**Hand-over after the visit, for the design office**

The customer is a systems integrator that equips fire, coast and border crews. They want a flying wing surveillance drone: electric, unmanned, sending live pictures to a van. They expect to take 40 a year. It is a mid-priced working tool: cost matters, but a lost camera costs them more.

What they need:

- **Flight:** two hours on patrol at 70 km/h, and a 150 km/h dash. Pull-ups and gusts reach 4 g.
- **Size:** span 1.8 m at most, 5 kg ready to fly. Taken apart, no piece over 1 m, to suit the van's racks.
- **Picture:** steady, straight down and out to the horizon ahead and on both sides. The camera is chosen: 32 x 32 x 46 mm, 85 g, with two M2 threads 20 mm apart in its back.
- **Field use:** no runway. Crews own bungee launchers that end in a ring of 6 mm rod and pull with five times the aircraft's weight. Landing is on rough grass with stones, and the camera must survive it.
- **Bay floor:** crews set test weights in the battery bay, so its floor must bear 8 kg at rest.
- **Weather:** outdoors all year, with dust, wet grass and showers.

The integrator sets up each aircraft for its crew and repairs it too. Radios, autopilot and camera must come out with hand tools, without cutting the airframe. Their video radio is 62 x 50 x 18 mm and gives off up to 8 W. Antennas are on SMA sockets. Their chargers suit six-cell lithium packs (21.6 V) with XT90 plugs.

One person should rig it in ten minutes. It must be possible to make it dead from outside, with the hand at least half a metre from any propeller.

Processes and suppliers are open.

---

x runs forward from the wing joint, y to the left, z up from the ground line.

## What the brief loads

I work with 5.7 kg, my estimate of what this design will weigh, and not with the 5 kg asked.

- **Launch:** 5 x 5.7 x 9.81 = 280 N on the hook.
- **Pull-up:** each outer wing has 34% of the area. 5.7 x 9.81 x 4 x 0.34 = 76 N, acting 288 mm out from the joint, gives 22 N·m there.
- **Patrol:** 2 h at a mean 200 W takes 400 Wh.

## Decisions

**1. A swept wing without a tail.** A tail boom would add length and joints that rough landings break. The wing has about 0.62 m², so patrol needs a lift coefficient of only 0.39. Two elevons steer. Two fins and two tip plates, with most of their area aft, keep it straight.

**2. The propeller goes behind, and folds.** A nose propeller would meet the ground first. The motor's axis is 50 mm up and the blades reach 152 mm, so rigid blades would reach 102 mm below the ground line. A pylon high enough to clear them would put the thrust far above the wing. Each blade therefore swings on an M3 bolt between stops at 2 and 93 degrees from the shaft line. The price is that the motor must brake before every landing.

**3. The camera lives inside and comes down in flight.** To see past the belly, the tilt axis must hang about 20 mm below the ground line. Fixed there, the camera would be the landing gear. A nose dome would take the hit too, and the battery needs that room for balance. So a lift lowers the gimbal 51.8 mm through a 92 mm well.

**4. The well has a sliding door.** Hinged flaps would hang in the airstream, and a jammed one would be torn off. A 98 mm square of 1.2 mm aluminium 7075 slides 96.5 mm forward under the battery floor. A felt ring wipes it, and the well's aft wall is a 13 degree ramp that rides over soil.

**5. Cranks near dead centre hold door and lift.** Each servo drives a pin in a cross slot. The lift's 26 mm crank stops 5 degrees short of dead centre, so the load hardly turns the servo back. At mid-stroke the rated 0.15 N·m gives 0.15 / 0.026 = 5.8 N, against 2.9 N for 0.3 kg. The gimbal hangs 51.5 mm behind the rods, so friction may take most of the rest, and the lift's free running is to be tested. The pin runs up to 33.7 mm from the left guide rod, whose bush is 28 mm long. It would jam only at a friction of 28 / (2 x 33.7) = 0.42, so dry polymer liners suit it. The right bush floats sideways, so the rods can't fight.

**6. Three direct-drive gimbal motors.** The camera sits 11 mm ahead of the pan axis and 8 mm off the roll axis, to balance the motors' weight. I estimate under 100 g·mm left over, or 0.001 N·m, against 0.015 N·m rated.

**7. Two carbon tubes carry the wings.** The main one is 14 x 12 mm: 22 N·m / 124 mm³ = 177 MPa at the joint, without help from the 10 x 8 mm rear tube. They slide in bonded sleeves. One M4 screw a side locks the wing, and each fin is held between two ribs.

**8. Foam skins over a plywood box.** At 40 sets a year, moulds for six foam halves don't pay, so I rout them from block. That block is dense, 150 g/l where moulded cores have 45 to 60. I hollow it in narrow cells under 4 mm of foam in the outer wings and 6 mm in the centre, with ironed-on film as a stressed skin. Battery, hook, firewall and spar sleeves meet in the box.

**9. Hook and battery.** The nylon hook opens aft, so the ring drops off as the aircraft overtakes it. At its root, (275 x 7 + 55 x 10.5) / 375 = 6.7 MPa. The sharp corner there multiplies that and needs a radius before release. The 23 Ah pack holds 21.6 x 23 = 497 Wh. Two straps hold it down, and two posts behind it take 2.2 x 9.81 x 5 = 108 N at launch.

**10. Elevon drive.** At 150 km/h and full deflection I allow 1,063 Pa x 0.030 m² x 0.046 m x 0.3 = 0.44 N·m. The 13 mm servo arm and the horn's eye, 23.5 mm over the hinge, turn a rated 0.4 N·m into 0.72. The hinge is swept against the servo shaft, so both rod ends are ball links.

**11. Propeller drive.** The controller's 55 A limit gives about 1.0 N·m at 520 rpm/V. A 10 inch pitch at 11,000 rpm runs 46.6 m/s, or 168 km/h, but even unloaded the motor makes only 520 x 21.6 = 11,200 rpm, so the slip left for the dash isn't shown. The reaction puts about 8 N on each of the mount's four M4 screws.

**12. Power and signals.** The arming key breaks the battery's plus lead in the left side of the nose, about 620 mm from the propeller. The regulator board is tapped ahead of the motor fuse, so a motor fault leaves the controls alive. The autopilot's tray floats on four balls of 0.6 N/mm: with about 49 g that is 35 Hz, well under the propeller's 95 Hz or more. Control and video radios lie in opposite wing bays. A fan blows air from under the wing over the video radio.

## Making 40 a year

- **Foam halves:** routed in two set-ups, with cells open to the flat parting face and rounded for a ball cutter.
- **Plywood box, ribs, fins, tip plates:** laser-cut, with tabs that locate the box for gluing.
- **Lids, rails, skid:** ASA sheet, laser-cut; the arched ones are formed hot.
- **Brackets, gimbal arms, hook, nose:** PA12 powder printing, which needs no tools, with brass inserts where screws come out often.
- **Metal:** motor mount laser-cut and bent, knobs and adapter turned, propeller yoke milled, door laser-cut and anodised.
- **Elevons:** routed cedar, painted.
- **Bought:** motors, servos, blades, tubes, battery, radios, autopilot, sensors, connectors.

## Assembly and service

1. Lay the well rim, felt, door and frame in the lower centre half.
2. Glue up the box with hook, sleeves and posts, and set it in.
3. Lay in the soldered power feed, glue on the upper half, then film it.
4. Build each outer wing round its sleeves; add film, rods, tip plate, elevon and servo.
5. Fit the electronics. Build the gimbal module on the bench and slide it down between the posts.
6. Fit the motor, spars, fins and wings, then battery and lids. The propeller follows, and the arming key goes in last.

For service, the gimbal module lifts out once both fuselage lids and two screws are off and its leads are unplugged. Radios and autopilot sit on tape and plugs. Power module and motor controller part at XT90 plugs.

## Check against the brief

The model doesn't yet have the changes called for below before release: it still has the narrow hook slot and the dense foam, with the skins, sleeve beds, box and brackets drawn for it, and it has no second way up for the gimbal.

| Target | Verdict |
|---|---|
| Span 1.8 m | Met: 1,798 mm over the tip plates, which leaves 1 mm a side for tolerances |
| 5 kg | **Missed:** about 5.7 kg estimated, to be weighed; dense foam is the main cause. Before release, the six halves must be cut from a grade of about 60 g/l, which takes up to 60% off their weight, and any rest must come off the box and brackets; the skins over the cells and the beds of the spar sleeves have to be worked out anew for the softer foam, and what they gain in thickness counts against the saving; most of the foam lies behind the balance point, so lighter halves shift that point forward, and as the posts keep the battery from going aft, other parts have to move to bring it back |
| Two hours at 70 km/h | To be tested: 497 Wh against 400 and 20 for the climb, if the 200 W holds |
| 150 km/h | To be tested, once speed and thrust under load are worked out; if they fall short, the blades need more pitch |
| 4 g | To be tested: the spar's 177 MPa is well under the 500 or more that carbon tube bears, the foam round its sleeves needs a load test in the lighter grade |
| Pieces under 1 m | Met: the longest is the 869 mm main spar |
| Steady picture | To be tested |
| View down, ahead and to both sides | Met: tilt runs from 25 degrees above the horizon to 45 past straight down, pan is 160 degrees each way; less than 45 degrees below the horizon, it can't point into the last 40 degrees astern |
| Given camera | Met: 32 x 32 x 46 mm, on two M2 screws 20 mm apart |
| Bungee, 280 N | To be tested: 6.7 MPa in the hook, 11 MPa on the floor's tab ends. The ring's fit is **missed** as drawn: the 20 mm hook slot leaves 5 mm on each side of the 10 mm hook for the 6 mm rod, so the slot must be widened to suit the crews' ring, whose width is to be asked |
| Camera survives landing | To be tested with the gimbal up. **Missed** if the lift jams down, which puts the camera on the ground first: before release, the gimbal needs a second way up that works with the lift servo dead, and that first frees the carriage from the crank, which near dead centre would hold it down |
| 8 kg on the bay floor | To be tested: at worst, all of it on the 43 mm strip over the door's track, 78.5 x 118 / 4 / 64.5 = 36 MPa in the plywood, whose face grain must run across the box |
| Dust and showers | To be tested; the roof vent lies over potted units |
| Hand-tool service | Met: knobs, screws, tape and plugs |
| Video radio | Fits its 100 x 76 mm space; cooling to be tested |
| SMA, XT90, 21.6 V | Met |
| Rigged in ten minutes | To be tested |
| Made dead half a metre from the propeller | Met: about 620 mm |
| Mid price | Not costed; parts and hours are to be priced before release |

Trade-offs I accept:

- The 8 kg is a ground load. Flown, it would need a lift coefficient of 0.94 at patrol speed, and there is no room for it.
- The door has 7.5 mm to the camera body, but its crank passes only 3 mm under the lens. That stays open: if a stone's knock in the landing test drives the crank into it, the door must be stiffened.
- Thin foam over the cells dents more easily than a solid core.

design.py (build123d, millimetres) builds the pieces and their assembly, and ends with product, the parts list, where each made piece names the folder of its shop programs. Its other words: bodies: what moves as one, the first standing still; joins: how the copies of a body hold; joints: a tree, each at 0 in the pose drawn; after: joints that move first; holds_by: the pair that keeps a setting, or hand, or load; lifted: off the floor for this move; stops: copies that meet at the end of a range; loops: pins that close a linkage; cables: drawn only; order: each copy with the way it comes from, and how far; show: about six seconds of the product at work; along: threaded on before the wire is fixed; in_place: wound, tied or threaded where it sits; carries: the load of its use; yearly: how many are made in a year; spec: the ratings, loads, sizes and flows of such a product; drives: what moves each axis; tools: tool points with their payload; balances: it walks, flies, swims or balances. Part 1 of 4:

FILE: design.py
"""BA180 patrol drone: a foam flying wing with a pusher propeller, two elevons and a retracting camera gimbal."""

import functools
import math
from itertools import pairwise

from build123d import *


# x runs forward from the wing joint, y to the left wing, z up from the skid.
SIDES = {"Left": 1, "Right": -1}
CHORD_Z = 36  # the foam halves meet in the chord plane
PLY, PLAY = 3, 0.2

# Fuselage
HALF, TAPER_X, TAPER_R = 85, 70, 1500
NOSE_X, TAIL_X, TAIL_CORNER = 204, -434, 5
HEEL_X, HEEL_Z = -416, 32
CROWN_Z, DECK_RADII, DECK_SLOPE = 102, (700, 1500), 6.6
KEEL_X, BELLY_RADII = -70, (1300, 2450)  # the belly's middle
ARCH_FLAT = 2  # half of the flat between two bends of a sheet
SHOULDER_R, BILGE_R, ROOT_BLEND = 5, 3, 10
NOTCH_HALF, NOTCH_X = 37, -386

# Wing: the section is 11% thick, and the raised elevons give it its reflex
FIN_Y, FIN_T, PLATE_T, RIB_T = 237, 3, 2, 1.5
JOINT_Y = FIN_Y + FIN_T
DIHEDRAL, PANEL = 3, 657
ROOT_LE, ROOT_TE, JOINT_LE, JOINT_TE, TIP_LE, TIP_TE = 50, -380, -6, -398, -313, -463
INNER_SPAN = HALF + ROOT_BLEND - 0.15, FIN_Y - RIB_T  # the blend runs just into the fuselage's side
CREST = 0.3  # of the chord
CREST_X = JOINT_LE + CREST * (JOINT_TE - JOINT_LE)
JOINT_HIGH, TIP_HIGH = {1: 30, -1: -15}, {1: 13, -1: -7}  # the underside
ROOT_EDGE, JOINT_EDGE, TIP_EDGE = {1: 2, -1: -2}, {1: 3, -1: -4}, {1: 5, -1: -2}
ROD_LINES = {"Front": (-52, -369), "Rear": (-199, -418)}  # x at the joint and at the tip
ROD_D, SLIT_W, ROD_END = 2, 2.4, 10
FILM_T, FILM_START = 0.075, 5
FIN_TOP = [(-1, 36), (-5, 48), (-21, 65), (-58, 77), (-130, 84), (-250, 89), (-400, 94), (-496, 95)]
FIN_AFT = [FIN_TOP[-1], (-470, 66), (-455, 38), (-449, 3)]
FIN_SOLE = [FIN_AFT[-1], (-385, 10)]
FIN_KEEL = [FIN_SOLE[-1], (-320, 19), (-220, 20), (-110, 18), (-42, 20), (-9, 27), FIN_TOP[0]]
SHOE_W, SHOE_SOLE, SHOE_CHEEK, SHOE_HEEL, SHOE_RAMP = 7, 2.5, 5, 4, 16  # the keels touch first in a flare, and slide on nylon shoes
FIN_WINDOWS = [(-97, 43, 114, 30), (-258, 41, 44, 25), (-328, 38, 56, 12)]  # x, z, long, high
PLATE_TOP = [(-308, 0), (-313, 8), (-327, 16), (-352, 23), (-396, 28), (-470, 30), (-532, 29)]
PLATE_STEP = (-507, 1)
PLATE_KEEL = [(-509, -15), (-450, -18), (-392, -16), (-345, -11), (-315, -5), PLATE_TOP[0]]

# Spars: x, height over the chord plane, tube, bore, sleeve, length in the outer wing
SPARS = {"Main": (-200, 9, 14, 12, 15.2, 200), "Rear": (-290, 6.4, 10, 8, 11.2, 120)}
SLEEVE_PLAY, SLEEVE_PLUG, SPAR_FLOAT, GLUE_WELL = 0.04, 5, 0.5, 18
LOCK_X, LOCK_Y, LOCK_W, LOCK_T = -224, 175, 14, 4  # wing lock
LOCK_FLANGE, LOCK_PLAY, LOCK_SLIDE, LOCK_PAD_D, WASHER_T = (24, 3, 10), 1, 2, 22, 0.8
LEAD_X, LEAD_Z, LEAD_W, CHANNEL_H = -165, 4, 14, 9  # the servo lead's way through the joint
PLUG_AT, PLUG = (-169, 176), (14, 5, 8)  # its plug, in the wing bay

# The foam is a dense grade, 150 g/l where moulded cores have 45 to 60, so its thick parts have narrow cells (y, y, back, front, count)
# Film is ironed on over all of them, as a stressed skin; the centre body, which is gripped, has the thicker foam under it
WEB, ROD_WEB, CELL_R = 3, 5, 6.35
WING_SKIN, CENTRE_SKIN = (4, 12, 14), (6, 12, 30)  # foam over the cells, solid nose, solid tail
WING_CELLS = [(8, 215, "Front", None, 1), (8, 93, -139, "Front", 2), (96, 150, -188, "Front", 2), (153, 215, -188, "Front", 2), (96, 215, "Rear", -212, 1),
              (24, 70, -278, "Rear", 2), (73, 133, -278, "Rear", 1), (8, 133, None, -302, 2), (136, 215, None, "Rear", 3),
              (218, 432, "Front", None, 1), (218, 432, "Rear", "Front", 2), (218, 432, None, "Rear", 3),
              (435, 649, "Front", None, 1), (435, 540, "Rear", "Front", 2), (543, 649, "Rear", "Front", 2)]
UPPER_CELLS, LOWER_CELLS = [(435, 649, None, "Rear", 2)], [(8, 93, -188, -142, 1)]
CENTRE_CELLS = {1: [(88, 120, -73, None, 2), (123, 168, -88, None, 2), (188, 231, -73, None, 2), (88, 231, None, -299, 2), (88, 231, -281, -263, 1),
                    (85, 108, -189, -90, 2), (122, 178, -260, -242, 1), (202, 231, -260, -236, 1), (202, 231, -155, -117, 1), (202, 231, -93, -76, 1)],
                -1: [(85, 231, -87, None, 3), (85, 231, None, -243, 3), (85, 108, -239, -91, 2), (118, 182, -208, -98, 2), (192, 231, -239, -91, 2)]}
WALL_CELLS = [(-380, -299, 79, 58), (-281, -211, 79, 64), (-265, -211, 79, 73), (-189, -128, 79, 82), (-124, -62, 79, 89), (-58, 4, 79, 93),
              (8, 70, 79, 86), (74, 140, 76, 80), (74, 168, 76, 64), (140, 182, 72, 64), (140, 197, 72, 58)]  # x, x, half width, ceiling; ribs between them bear on the box
TAIL_CELL = (-428, -398), (42, 78), 52
BELLY_CELL_X, BELLY_CELL_YS = (-374, -218), [(-55, -20), (-17, 17), (20, 55)]  # behind the skid; the belly over the skid is solid

# Elevons and their drives
ELEVON_W, ELEVON_T, ELEVON_EDGE, ELEVON_GAPS = (42, 50), 7, 1.5, (3, 2)
HINGE_GAP, BEVEL, BEVEL_LAND, REFLEX, ELEVON_TRAVEL = 1, 35, 1, 2.5, 25
TAPE_W, TAPE_T = 25, 0.2
SERVO_X, SERVO_Y, SERVO_Z = -151, 75, 23.3  # the shaft's root, in the outer wing
SERVO, SERVO_NOSE = (30, 10, 35), 7.5
SERVO_ARM, ARM_Z, ARM_T, SERVO_TRAVEL = 13, 4.5, 2, 45
BALL_D, BALL_OFF, BALL_LONG = 4.8, 4, 6
LINK_LONG, LINK_THREAD, PUSHROD_D = 17, 8, 3
HORN_T, HORN_FOOT, HORN_EYE, HORN_R, HORN_SLOT = 3, (-8, -22), (-11, 23.5), 4, (-6.2, -23.4)

# Lids
LID_T, LID_INSET, RAIL_INSET, LID_GAP, LID_HOLE = 1.2, 19, 11, 1, 4
SEAM_X, TAIL_SEAM_X, SEAM = -63, -363, 0.6
CREASE_X, CREASE_HALF = -292, 50
VENT_X, VENT = -318, (35, 32)
PAD_X, PAD = 187, (30, 34)
BAY_LID_X, BAY_LID_Y, BAY_LID_HALF = (-260, -72), 150, 48
BAY_LID_Z, BAY_LID_RADII = 66.3, (650, 940)
NOSE_KNOBS = [(192, 46), (192, -46)]
FRONT_KNOBS = [(SEAM_X + 6, 55), (SEAM_X + 6, -55)]
REAR_KNOBS = [(SEAM_X - 6, 46), (SEAM_X - 6, -46)]
TAIL_KNOBS = [(-350, 51), (-350, -51)]
BAY_KNOBS = [(x, y) for x in (-81, -250) for y in (38, -38)]
RIM_KNOB, RIM_SCREWS = (160, -68), [(36, -70), (-274, -70), (-355, -70)]
KNOB_D, KNOB_H, KNOB_EDGE, NECK_D, NECK_H = 9, 4, 1, 6, 1
KNOB_STUD, STUD_L, STUD_LEAD, RELIEF = 3, 6, 0.4, (2.3, 1.6)
ANCHOR_D, ANCHOR_L, INSERT_D, INSERT_L = 9, 10, 4, 4
BEARERS = {"Seam": (SEAM_X, FRONT_KNOBS + REAR_KNOBS), "Tail": (-356, TAIL_KNOBS)}
BEARER_W, BEARER_T = 24, 6
LAMP_AT, LAMP_HOLE, LAMP_DEEP = (-419, 49), 8, 22
ANTENNAS = {"Left": (-182, 222), "Right": (-105, -222)}
SMA_D, SMA_HOLE = 6.35, 6.6  # SMA socket, 1/4-36 UNS
HOLDER_D, HOLDER_L, HOLDER_SUNK = 16.6, 28, 6  # spreads a knock on the antenna into the foam
MAST = [(5, 0), (5, 14), (4.6, 30), (3.6, 80), (3, 83), (1.5, 84)]  # radius, height
WHIP = [(4, 0), (4, 8), (1.6, 12), (1.2, 34), (0.6, 35)]

# Nose
CAP_SIDE, CAP_MIDDLE, CAP_Z, CAP_WALL = 21, 30, 51, 1.6
CAP_SCREW_X, CAP_NOTCH_HALF, CAP_NOTCH_Z = 211, 20, 62
CAMERA_X, CAMERA_Z, CAMERA_W = 216, 76, 19  # 19 mm micro camera
FORMER_T, CHEEK_T = 2, 2.3
STUB_AT, STUB_D, STUB_L = (223.5, 63, 60), 4, 6.5
CAP_DRAINS, CAP_DRAIN_D = [(NOSE_X + 4.5, y) for y in (-30, 30)], 3
LEAD_SEAL, LEAD_SEAL_Z = (10, 7, 5), 66  # the camera's lead is the only way from the nose cap into the bay

# The pitot-static probe stands in the free air ahead of the left inner wing. A set screw holds it in its socket, and it draws out with both hoses
PITOT_X, PITOT_Y, PITOT_WALL = (-12, 28), 178, 1.5
PITOT_BODY, PITOT_COLLAR, PITOT_TUBE, PITOT_STATIC = (36, 10, 6), 2, (4, 62), 32
PITOT_BOSS_D, PITOT_BOSS_H, PITOT_SCREW_L = 8, 3.5, 5
HOSE_D, HOSE_WAY, BARB, BARB_PITCH = 4, (11, 8), (2.6, 7), 4.6  # silicone hose 2 x 4

# The arming key and the safety switch sit in the left side of the nose, 600 mm from the propeller
PANEL_X, PANEL_Y, PANEL_TOP, PANEL_T, PANEL_RIM = (139, 179), 76, 64, 2, (1.6, 70, 80.5)
KEY_X, KEY_Z, BUTTON_D = 167.5, 49.5, 8

# XT90: the female half, with its bushes sunk in a nose, is on the live side of every joint; the male pins stand in a shroud
XT90, XT90_KEY, XT90_WALL, POLE_PITCH = (22, 11), 3, 1.2, 11
FEMALE_L, XT90_NOSE, MALE_L = 14, 10, 20

# Bays and the plywood box
CUTTER_R = 8.5
BOX_HALF, SIDE_T, CHANNEL_HALF = 59, 2, 76
BAY_HALF = BOX_HALF + SIDE_T
BAY_X, NOSE_BAY_X, NOSE_BAY_HALF, CHANNEL_X = (-395, 118), 182, 48, (-350, 160)
CHANNEL_W = 18
BOX_FRONT, STEP_X, FRONT_FLOOR_Z, REAR_FLOOR_Z = 109, -186, 21, 26
BATTERY_FLOOR_X, AVIONICS_FLOOR_X = (-50, BOX_FRONT), (-380, -194)
FORMER_XS, FORMER_H, FORMER_TAB_Z = (-70.5, 104.5), (69, 42), 50
FORMER_WINDOWS, FORMER_NOTCH = [(0, 37, 72, 14), (0, 77, 72, 18), (-22, 56, 28, 12)], (92, 12)  # y, z, wide, high; the notch's width and sill
TAB, BATTERY_TABS, AVIONICS_TABS = 20, (-38, 82), (-262, -364)
FIREWALL_T, FIREWALL_TOP, FIREWALL_TAB_Z = 6, 66, 44
WING_BAY_X, WING_BAY_Y = (-238, -92), (112, 188)
PASSAGE_X, PASSAGE_W, PASSAGE_Z = -225, 22, 50
# Air for the radios enters under the leading edge, is blown over the video radio and leaves by the passage and the vent
DUCT_X, DUCT_Y, DUCT_W, DUCT_Z, FAN = (-104, -50), 139, 24, 57, (7, 25)
INLET_D, INLETS = 12, [(x, side * DUCT_Y) for side in SIDES.values() for x in (-5, -25, -45)]
DRAIN_X, DRAIN_D = -55, 4
SIDE_WINDOWS = [(-128, 56, 92, 52), (-260, 52, 32, 36)]  # x, z, long, high
STRAP_WINDOWS = [(-46, 14, 87), (23, 91, 83)]  # x, x, top; a finger reaches round the bar under each
STRAP_BAR_Z, STRAP_SLOT = (41, 49), (26, 12)
FLOOR_WINDOWS = [(-125, 0, 34, 50), (-209, -10, 40, 40), (-157, -6, 18, 44)]  # in the wing bays: x, y, long, wide
POWER_WINDOW_X, POWER_WINDOW = -315, (32, 14)
AVIONICS_WINDOWS = [(-204, 0, 10, 96), (-293, 0, 20, 100), (-372, 0, 8, 96), (-350, -2, 20, 32), (-340, 43, 44, 20), (-350, -43, 24, 16)]  # x, y, long, wide
BATTERY_X, BATTERY = 25, (150, 108, 66)  # puts the balance point at x = -119, 12% of the mean chord ahead of the neutral point
BATTERY_WINDOW = (64, 80)  # in the floor, between the mats
MAT, MAT_PITCH = (40, 90, 1), 108  # two mats keep the pack from slipping, and off the hook's screws
STRAP_XS, STRAP_W, STRAP_T = (-15, 52), 20, 1.2
HANDLE_Z = (40, 98)
STACK_X, STACK_Y, STACK, STACK_HOLES, STACK_H = -245, 30, (68, 54), (60, 46), 8
BOARD_T, BOARD_CORNER = 1.6, 3
BOARD_PLUGS = {"battery": (-28, 0), "autopilot": (29.5, 7.2), "radio": (29.5, -15), "gimbal": (30, -5.2),
               "left servo": (17, 22.5), "right servo": (3, 22.5), "signal": (-11, 22.5)}
RANGE_SLOT = (20, 56)
SKID_T, SKID_X, SKID_HALF = 1, (-215, 125), 56
T_NUT_D, T_NUT_H, T_NUT_FLANGE, T_NUT_RECESS = 5.5, 6, (15, 0.8), (23, 5)  # pronged T-nut M4 x 6

# The launch hook is open aft, so that the bungee's ring drops off as the aircraft overtakes it
HOOK_BASE_X, HOOK_BASE_W, HOOK_BASE_Z, HOOK_W = (64, BOX_FRONT), 16, 15, 10
HOOK_THROAT_X, HOOK_TIP_X, HOOK_CHIN_X, HOOK_TONGUE_Z = 92, 83, 100, (1, 5)
HOOK_SCREW_XS, HOOK_TENON_X, HOOK_SLOT_X, HOOK_SLOT_W = (70, 98), (77, 91), (74, 110), 20
SUNK_M3 = (6.72, 1.86)  # ISO 10642 head

# Bought electronics: the middle of the foot, the size, and the sockets on the case
SOCKET, MODULE_X, MODULE_Y, MODULE_REACH = 5, -318, -8, (26, 16)  # the power module, and how far from its middle its two plugs mate
UNITS = {
    "Autopilot": ((STACK_X, STACK_Y, 40), (54, 39, 16), [(x, y, 16) for x in (-18, -6, 6, 18) for y in (-12, 0, 12)]),
    "Motor controller": ((-350, -2, 29), (32, 56, 16), [(8, 22, 16), *[(-16, y, 10) for y in (-3, 2, 7)]]),
    "Power module": ((MODULE_X, MODULE_Y, 29), (24, 24, 13), [(6, 6, 13), (6, -6, 13)]),
    "Satellite receiver": ((-122, 145, 36), (44, 44, 12), [(-16, 5, 12)]),
    "Control receiver": ((-178, 136, 36), (14, 28, 7), [(0, -10, 7), (-2, 10, 7)]),
    "Video radio": ((-137, -DUCT_Y, 36), (62, 50, 18), [*[(-31, y, 10) for y in (18, 9, 0, -9)], (28, -25, 4), (31, -19, 4)]),
    "Airspeed sensor": ((-124, PITOT_Y, 36), (24, 16, 8), [(12, -3, 3), (12, 3, 3), (-6, 0, 8)]),
    "Safety switch": ((150, PANEL_Y - 4, KEY_Z - 7), (14, 8, 14), [(0, -4, 7)]),
    "Rangefinder": ((STACK_X, 0, 10), (15, 42, 16), [(0, 0, 16)]),
    "Gimbal controller": ((-195, 3 - BOX_HALF, 55), (30, 6, 26), [*[(x, 3, 12) for x in (-10, -3, 4)], (5, 3, 3), (11, 3, 3), (15, 0, 9), (15, 0, 18)]),
}
BATTERY_PLUG_AT = (129, -8, CHORD_Z)

# Hollow silicone balls, buttoned into both plates: about 35 Hz under the autopilot and under the gimbal, and the propeller turns at 95 Hz or more
DAMPER_D, DAMPER_NECK, DAMPER_HEAD, DAMPER_BORE, DAMPER_WALLS = 10.6, 5, (8, 1.2), 2.6, {"Tray": 0.8, "Gimbal": 1.2}

# Gimbal, drawn parked: lifted into the fuselage, its lens ahead
GIMBAL_X, GIMBAL_Z, WELL_D, PARKED = -140, 32, 92, 90
EYE_X, EYE_Y = 11, -8  # the camera lies so far off the pan and roll axes that it balances the motors
DAMPER_GRID, PLATE_RIM, PLATE_WAIST, LOOM_SLOT = (40, 94), 5.5, 32, (-2, 24)
GIMBAL_MOTOR_D, GIMBAL_MOTOR_H, GIMBAL_BORE, GIMBAL_PCD = 28, 12, 6, 19
ZOOM_W, ZOOM_TOP, ZOOM_FRONT, ZOOM_HOLES, GYRO = 32, 21, -25, 20, (12, 12, 2.5)
ARM_THICK, ARM_THIN, ARM_HEAD, ROLL_REACH, PAN_HIGH, PAN_RIB_Z = 4, 3, 1.7, 30, 35, 10
LOOM_D, GROOVE_W, GROOVE_DEEP, GYRO_LEAD_X = 1.6, 4.4, 2.4, 3.1
TILT_Y = ZOOM_W / 2 + ARM_THICK
ROLL_X = EYE_X - ROLL_REACH - ARM_THICK
PAN_Z = PAN_HIGH + ARM_THICK
PLATE_Z = GIMBAL_Z + PAN_Z + GIMBAL_MOTOR_H
PAD_Z = PLATE_Z - STACK_H - PLY

# Lift and door: a crank pin in a cross slot drives each, and stands near its dead centre at both ends
MICRO, MICRO_NOSE, MICRO_HOLES, MICRO_FLANGE_Z, CRANK_Z = (23, 12, 24), 6, 29, (-6.5, -4.5), (5, 7.5)
PIN_D, PIN_H, PIN_L, SLIDE_PLAY = 5.5, 3, 3, 0.3  # the pin is the head of an M3 cap screw, short enough to pass under the parked lens
LIFT_SERVO_AT, LIFT_CRANK, LIFT_SWING = (FORMER_XS[0] - PLY / 2 + MICRO_FLANGE_Z[0], 10, 56), 26, 85  # the pin stays within 1.2 bush lengths of the left rod
GUIDE_X, GUIDE_Y, GUIDE_D, BUSH_D, BUSH_Z, LINER = -88.5, 46, 5, 10, (66, 94), (7, 5)
BEAM, CARRIAGE_HALF, CARRIAGE_ARM, CARRIAGE_WEB = (4, 12), 53.2, 10.7, 2
BRACKET_W, BRACKET_T, BRACKET_PEG_ZS, BRACKET_PEG_D = 10, 3, (34, 80), 3
DOOR_SERVO_AT, DOOR_CRANK, DOOR_SWING = (-60.5, -25, FRONT_FLOOR_Z + PLY + MICRO_FLANGE_Z[1]), 49, 80
DOOR_W, DOOR_T, DOOR_FLOOR_Z, DOOR_FRAME, DOOR_LIP, DOOR_FLOAT = 98, 1.21, 7, 4, 3, 0.4
DOOR_YOKE, DOOR_PEG_D, DOOR_PEG_OUT = (1.6, 2.8), 3, 3  # wall, height
WELL_WALL, WELL_RAMP, RAMP_ANGLE, RAMP_LAND, WIPER_T = 3, 10, 13, 0.8, 1.5

# Gimbal, lift and door servo hang on the seam bearer as one module, which slides down between two posts and is held by two screws
POST_X, POST_WALL, POST_LIP, POST_STOP_Y, POST_RIB_ZS = (-75, -50.2), 2, 4, 46, (24, 46, 68)
MODULE_SCREW_AT, MODULE_SCREW_SUNK, TONGUE = (-64.5, 54), 3.5, (72, 4)
SHELF_Y, SHELF_FRONT, SHELF_TAB = (-42, 3), -52, 8

# Propeller drive
MOTOR_X, MOTOR_Z, MOTOR_D, MOTOR_L, MOTOR_PCD, SHAFT_D = -418, 50, 42, 32, 25, 5
BELL_PCD, MOUNT_BORE, WINDOW_R = 19, 10, 1.2
MOUNT_T, MOUNT_R, MOUNT_H, MOUNT_INSIDE, MOUNT_HALF, MOUNT_HOLES = 1.9, 2, 28, 17, 36, (58, 16)
ADAPTER_D, ADAPTER_T, BOSS_D, YOKE_SEAT, DOG_H, DOG_W, ADAPTER_L, PROP_STUD = 26, 3, 12, 5, 2, 8, 25, 6
ADAPTER_LEAD, PILOT_DEEP = 0.7, 3.5
YOKE, FORK_W, FORK_R, FORK_ROOT, FORK_WEB = (50, 14, 10), 6.2, 1.7, 11, 2
PIVOT_R, PIVOT_Z, PIVOT_D = 19, 6.5, 3
PROP_PITCH = 254  # 12 x 10 inch
BLADE_ROWS = [(10, 10, 4.4), (28, 15, 3.4), (52, 17, 2.8), (78, 15, 2.2), (102, 11, 1.6), (124, 6, 1.1), (133, 2, 0.7)]  # from the pivot, chord, thickness
YOKE_ROLL, BLADE_OPEN = 18.5, 88
BLADE_STOPS = (2, 93)  # from the shaft's line: the root's heel and its flat meet the web of the fork

# Harness
BEND, RISER_Y, OVER_SPAR = 3.3, 53.5, 56  # a bend's radius in diameters
PHASE_D, CORE_D, XH_PITCH = 4.2, 0.8, 2.5  # 4 mm2 silicone wire; a core of a servo's lead; the pins of a JST XH plug

PITCHES = {2: 0.4, 3: 0.5, 4: 0.7, 6: 1, SMA_D: 0.7}
CLEAR_M2, CLEAR_M3, CLEAR_M4 = 2.4, 3.4, 4.5
ON_FACE = (Align.CENTER, Align.CENTER, Align.MIN)
CUT = Mode.SUBTRACT
X, Y, Z = Vector(1, 0, 0), Vector(0, 1, 0), Vector(0, 0, 1)


def sin(a):
    return math.sin(math.radians(a))


def cos(a):
    return math.cos(math.radians(a))


def tan(a):
    return math.tan(math.radians(a))


def mix(a, b, f):
    return a + (b - a) * f


def about(middle, size):
    return middle - size / 2, middle + size / 2


def both(half):
    return -half, half


def block(xs, ys, zs, radius=0, mode=Mode.ADD):
    """A pad or pocket between these limits, its upright edges rounded."""
    with BuildSketch(Plane.XY.offset(min(zs))) as plan:
        with Locations((sum(xs) / 2, sum(ys) / 2)):
            size = abs(xs[1] - xs[0]), abs(ys[1] - ys[0])
            RectangleRounded(*size, radius) if radius else Rectangle(*size)
    extrude(plan.sketch, abs(zs[1] - zs[0]), mode=mode)


def peg(d, at, along, length, mode=Mode.ADD):
    """A boss or hole from a point along a direction."""
    with Locations(Plane(origin=at, z_dir=along)):
        Cylinder(d / 2, length, align=ON_FACE, mode=mode)


def circle_of(pcd, count, start=45):
    return [(pcd / 2 * cos(start + 360 * k / count), pcd / 2 * sin(start + 360 * k / count)) for k in range(count)]


def grid_of(size, x=0, y=0):
    return [(x + i * size[0] / 2, y + j * size[1] / 2) for i in (1, -1) for j in (1, -1)]


def handed(part, side):
    return part if side > 0 else mirror(part, Plane.XZ)


class Arch:
    """A line in side view: a short flat, an arc to each side, and aft a straight slope from `steepest` on. way: 1 faces up, -1 down."""

    def __init__(self, x, z, radii, steepest=45, way=1):
        self.x, self.z, self.radii, self.steepest, self.way = x, z, radii, steepest, way

    def radius(self, x):
        return self.radii[x < self.x]

    def lean(self, x):
        angle = math.degrees(math.asin(max(abs(x - self.x) - ARCH_FLAT, 0) / self.radius(x)))
        return angle if x > self.x else -min(angle, self.steepest)

    def point(self, x, sink=0):
        r, a = self.radius(x), abs(self.lean(x))
        drop = r * (1 - cos(a)) + (abs(x - self.x) - ARCH_FLAT - r * sin(a)) * tan(a)
        return x - sink * sin(self.lean(x)), self.z - self.way * (drop + sink * cos(a))

    def spans(self, x0, x1):
        knots = self.x - ARCH_FLAT - self.radii[1] * sin(self.steepest), self.x - ARCH_FLAT, self.x + ARCH_FLAT
        return [(a, b, abs(self.lean(b) - self.lean(a))) for a, b in pairwise([x0, *(k for k in knots if x0 < k < x1), x1])]

    def trace(self, x0, x1, sink=0):
        for a, b, turn in self.spans(x0, x1):
            if turn > 0.001:
                ThreePointArc(self.point(a, sink), self.point((a + b) / 2, sink), self.point(b, sink))
            else:
                Line(self.point(a, sink), self.point(b, sink))

    def band(self, x0, x1, outer, inner):
        with BuildSketch(Plane.XZ) as side:
            with BuildLine():
                self.trace(x0, x1, outer)
                self.trace(x0, x1, inner)
                for x in (x0, x1):
                    Line(self.point(x, outer), self.point(x, inner))
            make_face()
        return side.sketch

    def seat(self, x, y, sink=0):
        """A place on a line that faces up, with z square to it."""
        along, high = self.point(x, sink)
        return Pos(along, y, high) * Rot(0, self.lean(x), 0)


DECK = Arch(0, CROWN_Z, DECK_RADII, DECK_SLOPE)
BELLY = Arch(KEEL_X, SKID_T, BELLY_RADII, way=-1)
BAY_ARCH = Arch(CREST_X, BAY_LID_Z, BAY_LID_RADII)
ANCHORS = [*(DECK.seat(x, y, LID_T) for x, y in [*NOSE_KNOBS, RIM_KNOB, *RIM_SCREWS]),
           *(BAY_ARCH.seat(x, side * BAY_LID_Y + y, LID_T) for side in SIDES.values() for x, y in BAY_KNOBS)]
LEVEL = Rot(-DIHEDRAL, 0, 0)  # the aircraft's axes, seen from the left outer wing
HINGE_RUN = Vector(TIP_TE - JOINT_TE, PANEL, TIP_EDGE[1] - JOINT_EDGE[1])
HINGE_SWEEP = math.degrees(math.atan2(-HINGE_RUN.X, HINGE_RUN.Y))
HINGE_RISE = math.degrees(math.asin(HINGE_RUN.Z / HINGE_RUN.length))
ELEVON_WEDGE = math.degrees(math.atan2(ELEVON_T - ELEVON_EDGE, ELEVON_W[0] - ELEVON_T))
PUSHROD_Y = SERVO_Y + ARM_Z + ARM_T + BALL_OFF
HORN_Y = round(PUSHROD_Y + BALL_OFF + HORN_T / 2 - HORN_EYE[0] * tan(HINGE_SWEEP))
LIFT_STROKE, DOOR_STROKE = 2 * LIFT_CRANK * sin(LIFT_SWING), 2 * DOOR_CRANK * sin(DOOR_SWING)
LIFT_ARM, DOOR_ARM = Vector(0, cos(LIFT_SWING), sin(LIFT_SWING)), Vector(-sin(DOOR_SWING), cos(DOOR_SWING), 0)
LIFT_PIN = Vector(LIFT_SERVO_AT) + LIFT_ARM * LIFT_CRANK - X * CRANK_Z[1]
DOOR_PIN = Vector(DOOR_SERVO_AT) + DOOR_ARM * DOOR_CRANK - Z * CRANK_Z[1]
DOOR_RUN = GIMBAL_X - DOOR_W / 2, GIMBAL_X + DOOR_W / 2 + DOOR_STROKE
DOOR_HALF, DOOR_Z = DOOR_W / 2 + SLIDE_PLAY, DOOR_FLOOR_Z + SLIDE_PLAY
DOOR_PEG_YS = DOOR_PIN.Y - PIN_D - DOOR_PEG_OUT, DOOR_PIN.Y + DOOR_CRANK * (1 - cos(DOOR_SWING)) + PIN_D + DOOR_PEG_OUT
WIPER_Z = DOOR_Z - WIPER_T
FORMER_TOP = FRONT_FLOOR_Z + PLY + FORMER_H[0]
SHELF_TAB_YS = SHELF_Y[0] + SHELF_TAB, SHELF_Y[1] - SHELF_TAB
PITOT_SOCKET = PITOT_BODY[1] + SLIDE_PLAY + 2 * PITOT_WALL, PITOT_BODY[2] + SLIDE_PLAY + 2 * PITOT_WALL
PITOT_Z, PITOT_SCREW_X = CHORD_Z + PITOT_WALL + PITOT_BODY[2] / 2, PITOT_X[1] - PITOT_BOSS_D / 2 - 0.5
DAMPER_SPOTS = grid_of(DAMPER_GRID, GIMBAL_X)
MICRO_SCREW_XS = about(MICRO_NOSE - MICRO[0] / 2, MICRO_HOLES)
GUIDE_Z = BUSH_Z[0] - LIFT_STROKE - BRACKET_T, BUSH_Z[1] + BRACKET_T


def panel_at(side):
    return Pos(0, side * JOINT_Y, CHORD_Z) * Rot(side * DIHEDRAL, 0, 0)


def hinge_at(side):
    """The elevon's place in its outer wing: y along the hinge, its top face on z = 0."""
    return Pos(JOINT_TE - HINGE_GAP / 2, 0, JOINT_EDGE[1]) * Rot(0, 0, side * HINGE_SWEEP) * Rot(side * HINGE_RISE, 0, 0) * Rot(0, REFLEX, 0)


# ---------------------------------------------------------------- wing sections

def skin_point(le, crest, te, high, edge, u):
    """A point of one side of the section: NACA four-digit thickness, opened to a blunt edge."""
    full = 2.969 * math.sqrt(u) - 1.26 * u - 3.516 * u**2 + 2.843 * u**3 - 1.036 * u**4
    shift = (crest - mix(le, te, CREST)) * u * (1 - u) / (CREST * (1 - CREST))
    return Vector(mix(le, te, u) + shift, high * full + edge * u * u)


@functools.cache
def aerofoil(le, crest, te, high, edge, grow=0, count=16):
    """(x, z) from the leading edge aft, grown all round where the wing blends into the fuselage."""
    point = lambda s: skin_point(le, crest, te - grow, high, edge, s * s)
    out, way = [(le + grow, 0)], math.copysign(grow, high)
    for s in (k / count for k in range(1, count + 1)):
        p, along = point(s), (point(s + 0.0001) - point(s - 0.0001)).normalized()
        out.append((p.X + way * along.Y, p.Y - way * along.X))
    return out


def inner_sizes(y, up):
    f = (y - HALF - ROOT_BLEND) / (FIN_Y - RIB_T - HALF - ROOT_BLEND)
    return mix(ROOT_LE, JOINT_LE, f), CREST_X, mix(ROOT_TE, JOINT_TE, f), JOINT_HIGH[up], mix(ROOT_EDGE[up], JOINT_EDGE[up], f)


def panel_sizes(y, up):
    f = y / PANEL
    le, te = mix(JOINT_LE, TIP_LE, f), mix(JOINT_TE, TIP_TE, f)
    return le, mix(le, te, CREST), te, mix(JOINT_HIGH[up], TIP_HIGH[up], f), mix(JOINT_EDGE[up], TIP_EDGE[up], f)


def skin_height(sizes, x):
    le, _, te, *_ = sizes
    return skin_point(*sizes, (x - le) / (te - le)).Y


def skin_edge(spots):
    return Edge.make_spline(spots, parameters=list(range(len(spots))))


def half_section(y, points, z=0):
    spots = [Vector(x, y, z + high) for x, high in points]
    foot = Vector(spots[-1].X, y, z)
    return Face(Wire([skin_edge(spots), Edge.make_line(spots[-1], foot), Edge.make_line(foot, spots[0])]))


def rod_spot(line, up, y):
    """A point on the axis of a stiffener rod, which lies flush with the skin."""
    x = mix(*ROD_LINES[line], y / PANEL)
    return Vector(x, y, skin_height(panel_sizes(y, up), x) - up * ROD_D / 2)


def rod_plane(line, side=1):
    root, tip = ROD_LINES[line]
    along = Vector(tip - root, side * PANEL, 0).normalized()
    return Plane(origin=(root, 0, 0), x_dir=along, z_dir=along.cross(Z))


def rod_points(line, up, ys, rise=0):
    spots = (rod_plane(line).to_local_coords(rod_spot(line, up, y)) for y in ys)
    return [(p.X, p.Y + up * rise) for p in spots]


def under_skin(sizes, x, skin):
    """How far from the chord plane the middle of a cell's corner radius may lie here."""
    reach = CELL_R + skin
    return min(abs(high) - math.sqrt(reach**2 - (at - x) ** 2) for at, high in aerofoil(*sizes, count=160) if abs(at - x) < reach)


def flat_floor(corners, up):
    """Four corners, each lowered toward the chord plane until they lie in one plane."""
    normal = (corners[2] - corners[0]).cross(corners[3] - corners[1])
    heights = [corner.dot(normal) / normal.Z for corner in corners]
    floor = min(heights) if up > 0 else max(heights)
    return [corner + Z * (floor - high) for corner, high in zip(corners, heights)]


def cell_floors(sizes, up, cells, skin, solid_nose, solid_tail):
    """For each cell of a half wing, the four middles of its corner radii."""
    floors = []
    for y0, y1, back, front, count in cells:
        ys = y0 + CELL_R, y1 - CELL_R

        def border(line, y, way):
            if line in ROD_LINES:
                return mix(*ROD_LINES[line], y / PANEL) + way * ROD_WEB / 2
            le, _, te, *_ = sizes(y, up)
            return line or (te + solid_tail if way > 0 else le - solid_nose)

        for k in range(count):
            corners = []
            for share, way in ((k / count, 1), ((k + 1) / count, -1)):
                xs = [mix(border(back, y, 1) - WEB / 2, border(front, y, -1) + WEB / 2, share) for y in ys]
                inset = way * (CELL_R + WEB / 2) * math.hypot(1, (xs[1] - xs[0]) / (ys[1] - ys[0]))
                corners += [Vector(x + inset, y, up * under_skin(sizes(y, up), x + inset, skin)) for x, y in zip(xs, ys)][::way]
            floors.append(flat_floor(corners, up))
    return floors


def wing_floors(up):
    return cell_floors(panel_sizes, up, WING_CELLS + (UPPER_CELLS if up > 0 else LOWER_CELLS), *WING_SKIN)


def centre_floors(up):
    floors = [[Vector(p.X, side * p.Y, CHORD_Z + p.Z) for p in floor] for floor in cell_floors(inner_sizes, up, CENTRE_CELLS[up], *CENTRE_SKIN) for side in SIDES.values()]
    back, front = (Vector(x, 0, BELLY.point(x)[1] + CENTRE_SKIN[0] + CELL_R) for x in (BELLY_CELL_X[0] + CELL_R, BELLY_CELL_X[1] - CELL_R))
    belly = [[back + Y * (y0 + CELL_R), back + Y * (y1 - CELL_R), front + Y * (y1 - CELL_R), front + Y * (y0 + CELL_R)] for y0, y1 in BELLY_CELL_YS]
    return floors + belly * (up < 0)


def cell(floor, up):
    """A pocket from the parting face with a sloping floor, rounded all over as a ball cutter leaves it."""
    with BuildPart() as pocket:
        extrude(Face(Wire.make_polygon(floor)), CHORD_Z, dir=-up * Z)
        offset(amount=CELL_R)
    return pocket.part


# ---------------------------------------------------------------- centre body

def plan_outline(inset):
    """The fuselage from above, which narrows toward the nose."""
    half, radius, reach = HALF - inset, TAPER_R - inset, NOSE_X + 10 - TAPER_X
    with BuildSketch() as plan:
        with BuildLine():
            Polyline((TAIL_X - 10, 0), (TAIL_X - 10, half), (TAPER_X, half))
            taper = TangentArc((TAPER_X, half), (TAPER_X + reach, half - radius + math.sqrt(radius**2 - reach**2)), tangent=(1, 0))
            Line(taper @ 1, (TAPER_X + reach, 0))
            mirror(about=Plane.YZ.rotated((0, 0, 90)))
        make_face()
    return plan.sketch


@functools.cache
def fuselage():
    with BuildPart() as body:
        with BuildSketch(Plane.XZ):
            with BuildLine():
                DECK.trace(TAIL_X, NOSE_X)
                BELLY.trace(HEEL_X, NOSE_X)
                Polyline(DECK.point(TAIL_X), (TAIL_X, HEEL_Z), BELLY.point(HEEL_X))
                Line(BELLY.point(NOSE_X), DECK.point(NOSE_X))
            make_face()
        extrude(amount=HALF + 5, both=True)
        extrude(plan_outline(0), CROWN_Z + 5, dir=Z, mode=Mode.INTERSECT)
        for radius, upper in ((SHOULDER_R, True), (BILGE_R, False)):
            fillet([e for e in body.edges() if abs(e.center().Y) > HALF - RAIL_INSET and e.bounding_box().size.X > 1 and (e.center().Z > CHORD_Z) == upper], radius)
        with Locations(*[Pos(TAIL_X, y, CHORD_Z) * Rot(0, 0, 45) for y in both(HALF)]):
            Box(TAIL_CORNER * math.sqrt(2), TAIL_CORNER * math.sqrt(2), 2 * CHORD_Z, mode=CUT)
    return body.part


def centre_skin(up):
    """Half of the fuselage with both inner wings and their root blends."""
    section = lambda y, grow=0: half_section(y, aerofoil(*inner_sizes(y, up), grow), CHORD_Z)
    with BuildPart() as wings:
        loft([section(y) for y in INNER_SPAN], ruled=True)
        loft([section(INNER_SPAN[0] - ROOT_BLEND * sin(a), ROOT_BLEND * (1 - cos(a))) for a in range(0, 86, 17)])
        mirror(about=Plane.XZ)
    with BuildPart() as body:
        add(fuselage())
        split(bisect_by=Plane.XY.offset(CHORD_Z), keep=Keep.TOP if up > 0 else Keep.BOTTOM)
        add(wings.part)
    return body.part


def lid_blank(x0, x1, outer=0, inset=LID_INSET):
    with BuildPart() as lid:
        extrude(DECK.band(x0, x1, outer, LID_T), HALF, both=True)
        extrude(plan_outline(inset), CROWN_Z + 10, dir=Z, mode=Mode.INTERSECT)
    return lid.part


def bay_lid_blank(outer=0, gap=0):
    xs = BAY_LID_X[0] - gap, BAY_LID_X[1] + gap
    with BuildPart() as lid:
        extrude(BAY_ARCH.band(xs[0] - 5, xs[1] + 5, outer, LID_T), HALF, both=True)
        block(xs, both(BAY_LID_HALF + gap), (0, CROWN_Z), 3 + gap, Mode.INTERSECT)
    return lid.part


def sleeve_groove(spar, up):
    """The section of a sleeve's groove, open toward the chord plane, in the plane y = 0."""
    x, high, _, _, sleeve, _ = SPARS[spar]
    r = (sleeve + SLEEVE_PLAY) / 2
    with BuildSketch(Plane.XZ) as groove:
        with BuildLine():
            ThreePointArc((x - r, high), (x, high + up * r), (x + r, high))
            Polyline((x + r, high), (x + r, high - up * 3 * r), (x - r, high - up * 3 * r), (x - r, high))
        make_face()
    return groove.sketch


def well_outline(grow):
    """The well's rim from below, drawn out aft for its ramp."""
    with BuildSketch(Plane.XY.offset(-1)) as plan, Locations((GIMBAL_X - WELL_RAMP / 2, 0)):
        SlotCenterToCenter(WELL_RAMP, WELL_D + 2 * (WELL_WALL + grow))
    return plan.sketch


def make_centre_top():
    through, below = (CHORD_Z - 1, CROWN_Z + 1), CHORD_Z - 1
    with BuildPart() as top:
        add(centre_skin(1))
        add(lid_blank(TAIL_X - 2, NOSE_X + 2, -3, RAIL_INSET - LID_GAP), mode=CUT)
        with Locations(*[(0, y, 0) for y in both(BAY_LID_Y)]):
            add(bay_lid_blank(-4, LID_GAP), mode=CUT)
        block((TAIL_X - 5, NOTCH_X), both(NOTCH_HALF), through, mode=CUT)
        # bays, cable ways and spar grooves
        block(BAY_X, both(BAY_HALF), through, CUTTER_R, CUT)
        block((TAPER_X, NOSE_BAY_X), both(NOSE_BAY_HALF), through, CUTTER_R, CUT)
        block((NOSE_BAY_X - 5, NOSE_X + 5), about(0, LEAD_SEAL[1]), (LEAD_SEAL_Z, CROWN_Z), mode=CUT)
        block(PANEL_X, (NOSE_BAY_HALF, HALF + 5), (below, PANEL_TOP), mode=CUT)
        block((DUCT_X[0], ROOT_LE), about(PITOT_Y, HOSE_WAY[0]), (below, CHORD_Z + HOSE_WAY[1]), mode=CUT)
        block((PITOT_X[0] - CUTTER_R / 2, ROOT_LE), about(PITOT_Y, PITOT_SOCKET[0] + PLAY), (below, CHORD_Z + PITOT_SOCKET[1] + PLAY / 2), 3.5, CUT)
        block(about(PASSAGE_X, PASSAGE_W), both(BAY_LID_Y), (below, PASSAGE_Z), mode=CUT)
        block((LAMP_AT[0] - 4, NOTCH_X), about(LAMP_AT[1], 10), (below, CHORD_Z + CHANNEL_H), 4.9, CUT)
        for name, side in SIDES.items():
            outward = side * BAY_LID_Y, side * JOINT_Y
            block(WING_BAY_X, [side * y for y in WING_BAY_Y], through, CUTTER_R, CUT)
            block(about(LEAD_X, LEAD_W), outward, (below, CHORD_Z + CHANNEL_H), mode=CUT)
            block(about(LOCK_X, LOCK_W + 2 * LOCK_PLAY), outward, (below, CHORD_Z + LOCK_T + LOCK_PLAY), mode=CUT)
            x, y = ANTENNAS[name]
            block(about(x, 10), (side * BAY_LID_Y, y + side * 6), (below, CHORD_Z + CHANNEL_H), 4.9, CUT)
            peg(ANCHOR_D + PLAY, (x, y, CHORD_Z), Z, CHORD_Z, CUT)
            peg(HOLDER_D + 2 * PLAY, antenna_at(name).position - Z * HOLDER_SUNK, -Z, HOLDER_L, CUT)
            block(TAIL_CELL[0], [side * y for y in TAIL_CELL[1]], (below, TAIL_CELL[2]), CUTTER_R, CUT)
            block(DUCT_X, about(side * DUCT_Y, DUCT_W), (below, DUCT_Z), CUTTER_R, CUT)
        for spar in SPARS:
            extrude(Pos(0, 0, CHORD_Z) * sleeve_groove(spar, 1), JOINT_Y, both=True, mode=CUT)
        with Locations(*ANCHORS):
            Cylinder((ANCHOR_D + PLAY) / 2, 2 * (ANCHOR_L + PLAY), mode=CUT)
        with Locations(DECK.seat(*LAMP_AT)):
            Cylinder(LAMP_HOLE / 2, 2 * LAMP_DEEP, mode=CUT)
        add([cell(floor, 1) for floor in centre_floors(1)], mode=CUT)
        for *xs, half, ceiling in WALL_CELLS:
            block(xs, both(half), (below, ceiling), CUTTER_R, CUT)
    return top.part


def make_centre_bottom():
    above = CHORD_Z + 1
    with BuildPart() as bottom:
        add(centre_skin(-1))
        block((TAIL_X - 20, NOTCH_X), both(NOTCH_HALF), (0, above), CUTTER_R, CUT)
        # pockets for the box, the cable channels and the sensors
        block((BAY_X[0], 0), both(BAY_HALF), (REAR_FLOOR_Z, above), CUTTER_R, CUT)
        block((CHANNEL_X[0], BAY_X[1]), both(CHANNEL_HALF), (REAR_FLOOR_Z, above), CUTTER_R, CUT)
        block((STEP_X - 9, BAY_X[1]), both(CHANNEL_HALF), (FRONT_FLOOR_Z, above), CUTTER_R, CUT)
        block(about(STACK_X, STACK[0] + 8), both(BOX_HALF), (REAR_FLOOR_Z - 3, above), 3.5, CUT)
        block(about(STACK_X, RANGE_SLOT[0]), about(0, RANGE_SLOT[1]), (0, above), CUTTER_R, CUT)
        extrude(well_outline(PLAY), above + 1, mode=CUT)
        block((DOOR_RUN[0] - DOOR_FRAME - PLAY, DOOR_RUN[1] + DOOR_FRAME + PLAY), both(DOOR_HALF + DOOR_FRAME + PLAY), (DOOR_FLOOR_Z, above), CUTTER_R, CUT)
        block((HOOK_BASE_X[0] - 2, HOOK_BASE_X[1] + 3), about(0, HOOK_SLOT_W), (HOOK_BASE_Z, above), CUTTER_R, CUT)
        block(HOOK_SLOT_X, about(0, HOOK_SLOT_W), (0, above), CUTTER_R, CUT)
        for side in SIDES.values():
            block(CHANNEL_X, (side * (CHANNEL_HALF - CHANNEL_W), side * CHANNEL_HALF), (REAR_FLOOR_Z, above), CUTTER_R, CUT)
            block(WING_BAY_X, [side * y for y in WING_BAY_Y], (CHORD_Z - PLY, above), CUTTER_R, CUT)
            peg(T_NUT_RECESS[0], (LOCK_X, side * LOCK_Y, CHORD_Z - PLY), -Z, T_NUT_RECESS[1], CUT)
        for x, y in INLETS:
            peg(INLET_D, (x, y, 0), Z, above, CUT)
        peg(DRAIN_D, (DRAIN_X, 0, 0), Z, above, CUT)
        add([cell(floor, -1) for floor in centre_floors(-1)], mode=CUT)
    return bottom.part

def make_belly_skid():
    with BuildPart() as skid:
        extrude(BELLY.band(SKID_X[0] - 2, SKID_X[1] + 2, -SKID_T, 0), HALF, both=True)
        block(SKID_X, both(SKID_HALF), (-1, CHORD_Z), 20, Mode.INTERSECT)
        extrude(well_outline(PLAY), CHORD_Z, mode=CUT)
        peg(DRAIN_D + 2, (DRAIN_X, 0, -1), Z, CHORD_Z, CUT)
        block(HOOK_SLOT_X, about(0, HOOK_SLOT_W), (0, CHORD_Z), CUTTER_R, CUT)
    return skid.part


def film_section(sizes, y, z=0):
    inner, outer = (skin_edge([Vector(x, y, z + high) for x, high in aerofoil(*sizes, grow)]) for grow in (0, FILM_T))
    return Face(Wire([inner, Edge.make_line(inner @ 1, outer @ 1), outer, Edge.make_line(outer @ 0, inner @ 0)]))


def inner_film(name, up):
    """The film on one side of an inner wing, trimmed round its lid and fittings."""
    side = SIDES[name]
    with BuildPart() as film:
        loft([film_section(inner_sizes(y, up), side * y, CHORD_Z) for y in INNER_SPAN], ruled=True)
        if up > 0:
            block((BAY_LID_X[0] - LID_GAP, BAY_LID_X[1] + LID_GAP), about(side * BAY_LID_Y, 2 * (BAY_LID_HALF + LID_GAP)), (0, CROWN_Z), 3 + LID_GAP, CUT)
            peg(ANCHOR_D + 2, (*ANTENNAS[name], 0), Z, CROWN_Z, CUT)
            block((PITOT_X[0], ROOT_LE), about(PITOT_Y, PITOT_SOCKET[0] + 1), (0, CHORD_Z + PITOT_SOCKET[1] + 0.5), mode=CUT)
        else:
            for x, y in INLETS:
                peg(INLET_D, (x, y, 0), Z, CHORD_Z, CUT)
    return film.part


def side_film(side):
    """The film on one side of the fuselage, trimmed round the wing's root."""
    with BuildPart() as film:
        with BuildSketch(Plane.XZ):
            with BuildLine():
                DECK.trace(TAIL_X + TAIL_CORNER + 1, NOSE_X - 1, SHOULDER_R)
                BELLY.trace(HEEL_X, NOSE_X - 1, BILGE_R)
                tail = DECK.point(TAIL_X + TAIL_CORNER + 1, SHOULDER_R)
                Polyline(tail, (tail[0], HEEL_Z + BILGE_R), BELLY.point(HEEL_X, BILGE_R))
                Line(DECK.point(NOSE_X - 1, SHOULDER_R), BELLY.point(NOSE_X - 1, BILGE_R))
            make_face()
        extrude(amount=HALF + 5, dir=side * Y)
        for up in (1, -1):
            extrude(half_section(0, aerofoil(*inner_sizes(HALF, up), ROOT_BLEND), CHORD_Z), HALF + 5, dir=side * Y, mode=CUT)
        if side > 0:
            block(PANEL_X, (0, 2 * HALF), (CHORD_Z, PANEL_TOP), mode=CUT)
        extrude(plan_outline(-FILM_T), CROWN_Z, dir=Z, mode=Mode.INTERSECT)
        extrude(plan_outline(0), CROWN_Z, dir=Z, mode=CUT)
    return film.part


def belly_film():
    with BuildPart() as film:
        extrude(BELLY.band(HEEL_X + 1, NOSE_X - 1, -FILM_T, 0), HALF, both=True)
        extrude(plan_outline(BILGE_R), CHORD_Z, dir=Z, mode=Mode.INTERSECT)
        block((SKID_X[0] - PLAY, SKID_X[1] + PLAY), both(SKID_HALF + PLAY), (-1, CHORD_Z), 20, CUT)
        block((TAIL_X - 20, NOTCH_X), both(NOTCH_HALF), (0, CHORD_Z), CUTTER_R, CUT)
        block(about(STACK_X, RANGE_SLOT[0]), about(0, RANGE_SLOT[1]), (0, CHORD_Z), CUTTER_R, CUT)
    return film.part


def make_pitot_socket():
    (wide, high), (_, body_w, body_h) = PITOT_SOCKET, PITOT_BODY
    floor = CHORD_Z + PITOT_WALL
    with BuildPart() as socket:
        block(PITOT_X, about(PITOT_Y, wide), (CHORD_Z, CHORD_Z + high))
        peg(PITOT_BOSS_D, (PITOT_SCREW_X, PITOT_Y, CHORD_Z + high), Z, PITOT_BOSS_H)
        block(PITOT_X, about(PITOT_Y, body_w + SLIDE_PLAY), (floor, floor + body_h + SLIDE_PLAY), mode=CUT)
        chamfer(socket.faces().sort_by(Axis.X)[-1].inner_wires()[0].edges(), 0.4)
        peg(INSERT_D, (PITOT_SCREW_X, PITOT_Y, PITOT_Z), Z, high + PITOT_BOSS_H, CUT)
    return socket.part


def make_launch_hook():
    low, high = HOOK_TONGUE_Z
    with BuildPart() as hook:
        with BuildSketch(Plane.XZ) as side:
            Polygon((HOOK_TIP_X, low), (HOOK_CHIN_X, low), (HOOK_BASE_X[1] - 2, HOOK_BASE_Z), (HOOK_THROAT_X, HOOK_BASE_Z), (HOOK_THROAT_X, high), (HOOK_TIP_X, high), align=None)
            fillet(side.vertices().filter_by_position(Axis.Y, low, high), 1.8)
        extrude(amount=HOOK_W / 2, both=True)
        block(HOOK_BASE_X, about(0, HOOK_BASE_W), (HOOK_BASE_Z, FRONT_FLOOR_Z), 6)
        block(HOOK_TENON_X, about(0, HOOK_W), (FRONT_FLOOR_Z, FRONT_FLOOR_Z + PLY - PLAY))
        for x in HOOK_SCREW_XS:
            peg(INSERT_D, (x, 0, FRONT_FLOOR_Z), -Z, FRONT_FLOOR_Z - HOOK_BASE_Z, CUT)
    return hook.part


# ---------------------------------------------------------------- plywood box

def tabbed(xs, tabs):
    """A floor that spans the box, with tabs into both sides."""
    with BuildSketch() as plan:
        with Locations((sum(xs) / 2, 0)):
            Rectangle(xs[1] - xs[0], 2 * BOX_HALF)
        with Locations(*[(x, 0) for x in tabs]):
            Rectangle(TAB, 2 * BAY_HALF)
    return plan.sketch


def bearer_at(name):
    return DECK.seat(BEARERS[name][0], 0, LID_T + 0.05)


def make_bay_side():
    top = LID_T + PLAY
    with BuildPart() as side:
        with BuildSketch():
            with BuildLine():
                DECK.trace(NOTCH_X, BOX_FRONT, top)
                Polyline(DECK.point(BOX_FRONT, top), (BOX_FRONT, FRONT_FLOOR_Z), (STEP_X, FRONT_FLOOR_Z), (STEP_X, REAR_FLOOR_Z),
                         (NOTCH_X, REAR_FLOOR_Z), DECK.point(NOTCH_X, top))
            make_face()
            with Locations(*[(x, FRONT_FLOOR_Z) for x in BATTERY_TABS], *[(x, REAR_FLOOR_Z) for x in AVIONICS_TABS]):
                Rectangle(TAB + PLAY, 2 * PLY, mode=CUT)
            with Locations((FORMER_XS[1], FORMER_TAB_Z)):
                Rectangle(PLY + PLAY, TAB + PLAY, mode=CUT)
            with Locations((NOTCH_X, FIREWALL_TAB_Z)):
                Rectangle(2 * FIREWALL_T, TAB + PLAY, mode=CUT)
            for x, _ in BEARERS.values():
                with Locations(DECK.point(x, LID_T + 0.05)):
                    Rectangle(BEARER_W + 3 * PLAY, 2 * BEARER_T, rotation=-DECK.lean(x), mode=CUT)
            for x, high, _, _, sleeve, _ in SPARS.values():
                with Locations((x, CHORD_Z + high)):
                    Circle((sleeve + PLAY) / 2, mode=CUT)
            with Locations((PASSAGE_X, PASSAGE_Z - 8)):
                RectangleRounded(PASSAGE_W, 18, 4, mode=CUT)
            with Locations((POWER_WINDOW_X, CHORD_Z)):
                RectangleRounded(*POWER_WINDOW, 3, mode=CUT)
            for x, z, long, high in SIDE_WINDOWS:
                with Locations((x, z)):
                    RectangleRounded(long, high, 7, mode=CUT)
            for x0, x1, head in STRAP_WINDOWS:
                with Locations((x0, STRAP_BAR_Z[1])):
                    RectangleRounded(x1 - x0, head - STRAP_BAR_Z[1], 7, align=Align.MIN, mode=CUT)
            with Locations(*[(x, STRAP_BAR_Z[0] - STRAP_SLOT[1] / 2) for x in (*STRAP_XS, sum(STRAP_XS) / 2)]):
                RectangleRounded(*STRAP_SLOT, 2, mode=CUT)
        extrude(amount=SIDE_T)
    return side.part


def make_battery_floor():
    with BuildPart() as floor:
        with BuildSketch():
            add(tabbed(BATTERY_FLOOR_X, BATTERY_TABS))
            with Locations((BATTERY_X, 0)):
                RectangleRounded(*BATTERY_WINDOW, 10, mode=CUT)
            with Locations((sum(HOOK_TENON_X) / 2, 0)):
                Rectangle(HOOK_TENON_X[1] - HOOK_TENON_X[0] + PLAY, HOOK_W + PLAY, mode=CUT)
        extrude(amount=PLY)
        with Locations(*[(x, 0, PLY) for x in HOOK_SCREW_XS]):
            CounterSinkHole(CLEAR_M3 / 2, SUNK_M3[0] / 2 + PLAY / 2, counter_sink_angle=90)
    return floor.part


def make_avionics_floor():
    with BuildPart() as floor:
        with BuildSketch():
            add(tabbed(AVIONICS_FLOOR_X, AVIONICS_TABS))
            for y, d in zip(both(STACK_Y), (CLEAR_M3, DAMPER_NECK)):
                with Locations(*grid_of(STACK_HOLES, STACK_X, y)):
                    Circle(d / 2, mode=CUT)
            with Locations((STACK_X, 0)):
                Circle(4.5, mode=CUT)
            with Locations(*[(STACK_X, y) for y in both(STACK_Y + 8)]):
                RectangleRounded(48, 30, 7, mode=CUT)
            for x, y, long, wide in AVIONICS_WINDOWS:
                with Locations((x, y)):
                    RectangleRounded(long, wide, 3.5, mode=CUT)
        extrude(amount=PLY)
    return floor.part


def make_bay_former():
    """The module's spine: it carries the lift's servo and guides, and its edges slide in the posts."""
    _, servo_y, servo_z = LIFT_SERVO_AT
    with BuildPart() as former:
        with BuildSketch():
            with Locations((0, FORMER_TOP - FORMER_H[0] / 2)):
                Rectangle(2 * (BOX_HALF - POST_WALL - PLAY), FORMER_H[0])
            with Locations((0, FORMER_TOP)):
                Rectangle(TONGUE[0], 2 * TONGUE[1])
            with Locations(*[(y, FRONT_FLOOR_Z + PLY) for y in SHELF_TAB_YS]):
                Rectangle(SHELF_TAB, 2 * PLY)
            for y, z, wide, high in FORMER_WINDOWS:
                with Locations((y, z)):
                    RectangleRounded(wide, high, 5, mode=CUT)
            with Locations((servo_y - MICRO_NOSE + MICRO[0] / 2, servo_z)):
                Rectangle(MICRO[0] + 2 * PLAY, MICRO[1] + 2 * PLAY, mode=CUT)
            with Locations(*[(servo_y - x, servo_z) for x in MICRO_SCREW_XS]):
                Circle(CLEAR_M2 / 2, mode=CUT)
            with Locations(*[(y, z) for y in both(GUIDE_Y) for z in BRACKET_PEG_ZS]):
                Circle((BRACKET_PEG_D + PLAY) / 2, mode=CUT)
        extrude(amount=PLY)
    return former.part


def make_front_former():
    """It is open at the top, so that the battery lifts out with its leads."""
    wide, sill = FORMER_NOTCH
    with BuildPart() as former:
        with BuildSketch():
            with Locations((0, FRONT_FLOOR_Z + PLY + FORMER_H[1] / 2)):
                Rectangle(2 * BOX_HALF, FORMER_H[1])
            with Locations((0, FORMER_TAB_Z)):
                Rectangle(2 * BAY_HALF, TAB)
            with Locations((0, FRONT_FLOOR_Z + PLY + sill + FORMER_H[1])):
                RectangleRounded(wide, 2 * FORMER_H[1], 8, mode=CUT)
        extrude(amount=PLY)
    return former.part


def make_servo_shelf():
    """The door servo slides into it from the front, with its arm on."""
    (servo_x, servo_y, _), back = DOOR_SERVO_AT, FORMER_XS[0] - PLY / 2
    with BuildPart() as shelf:
        with BuildSketch():
            with Locations((back, SHELF_Y[0])):
                Rectangle(SHELF_FRONT - back, SHELF_Y[1] - SHELF_Y[0], align=Align.MIN)
            with Locations(*[(back, y) for y in SHELF_TAB_YS]):
                Rectangle(2 * PLY, SHELF_TAB + PLAY, mode=CUT)
            with Locations((servo_x - MICRO[1] / 2 - PLAY, servo_y - MICRO_NOSE + MICRO[0] / 2)):
                Rectangle(2 * MICRO[1], MICRO[0] + 2 * PLAY, align=(Align.MIN, Align.CENTER), mode=CUT)
            with Locations(*[(servo_x, servo_y - x) for x in MICRO_SCREW_XS]):
                Circle(CLEAR_M2 / 2, mode=CUT)
        extrude(amount=PLY)
    return shelf.part


def module_screw_at(side, sink):
    x, y = MODULE_SCREW_AT
    return bearer_at("Seam") * Pos(x - SEAM_X, side * y, -sink)
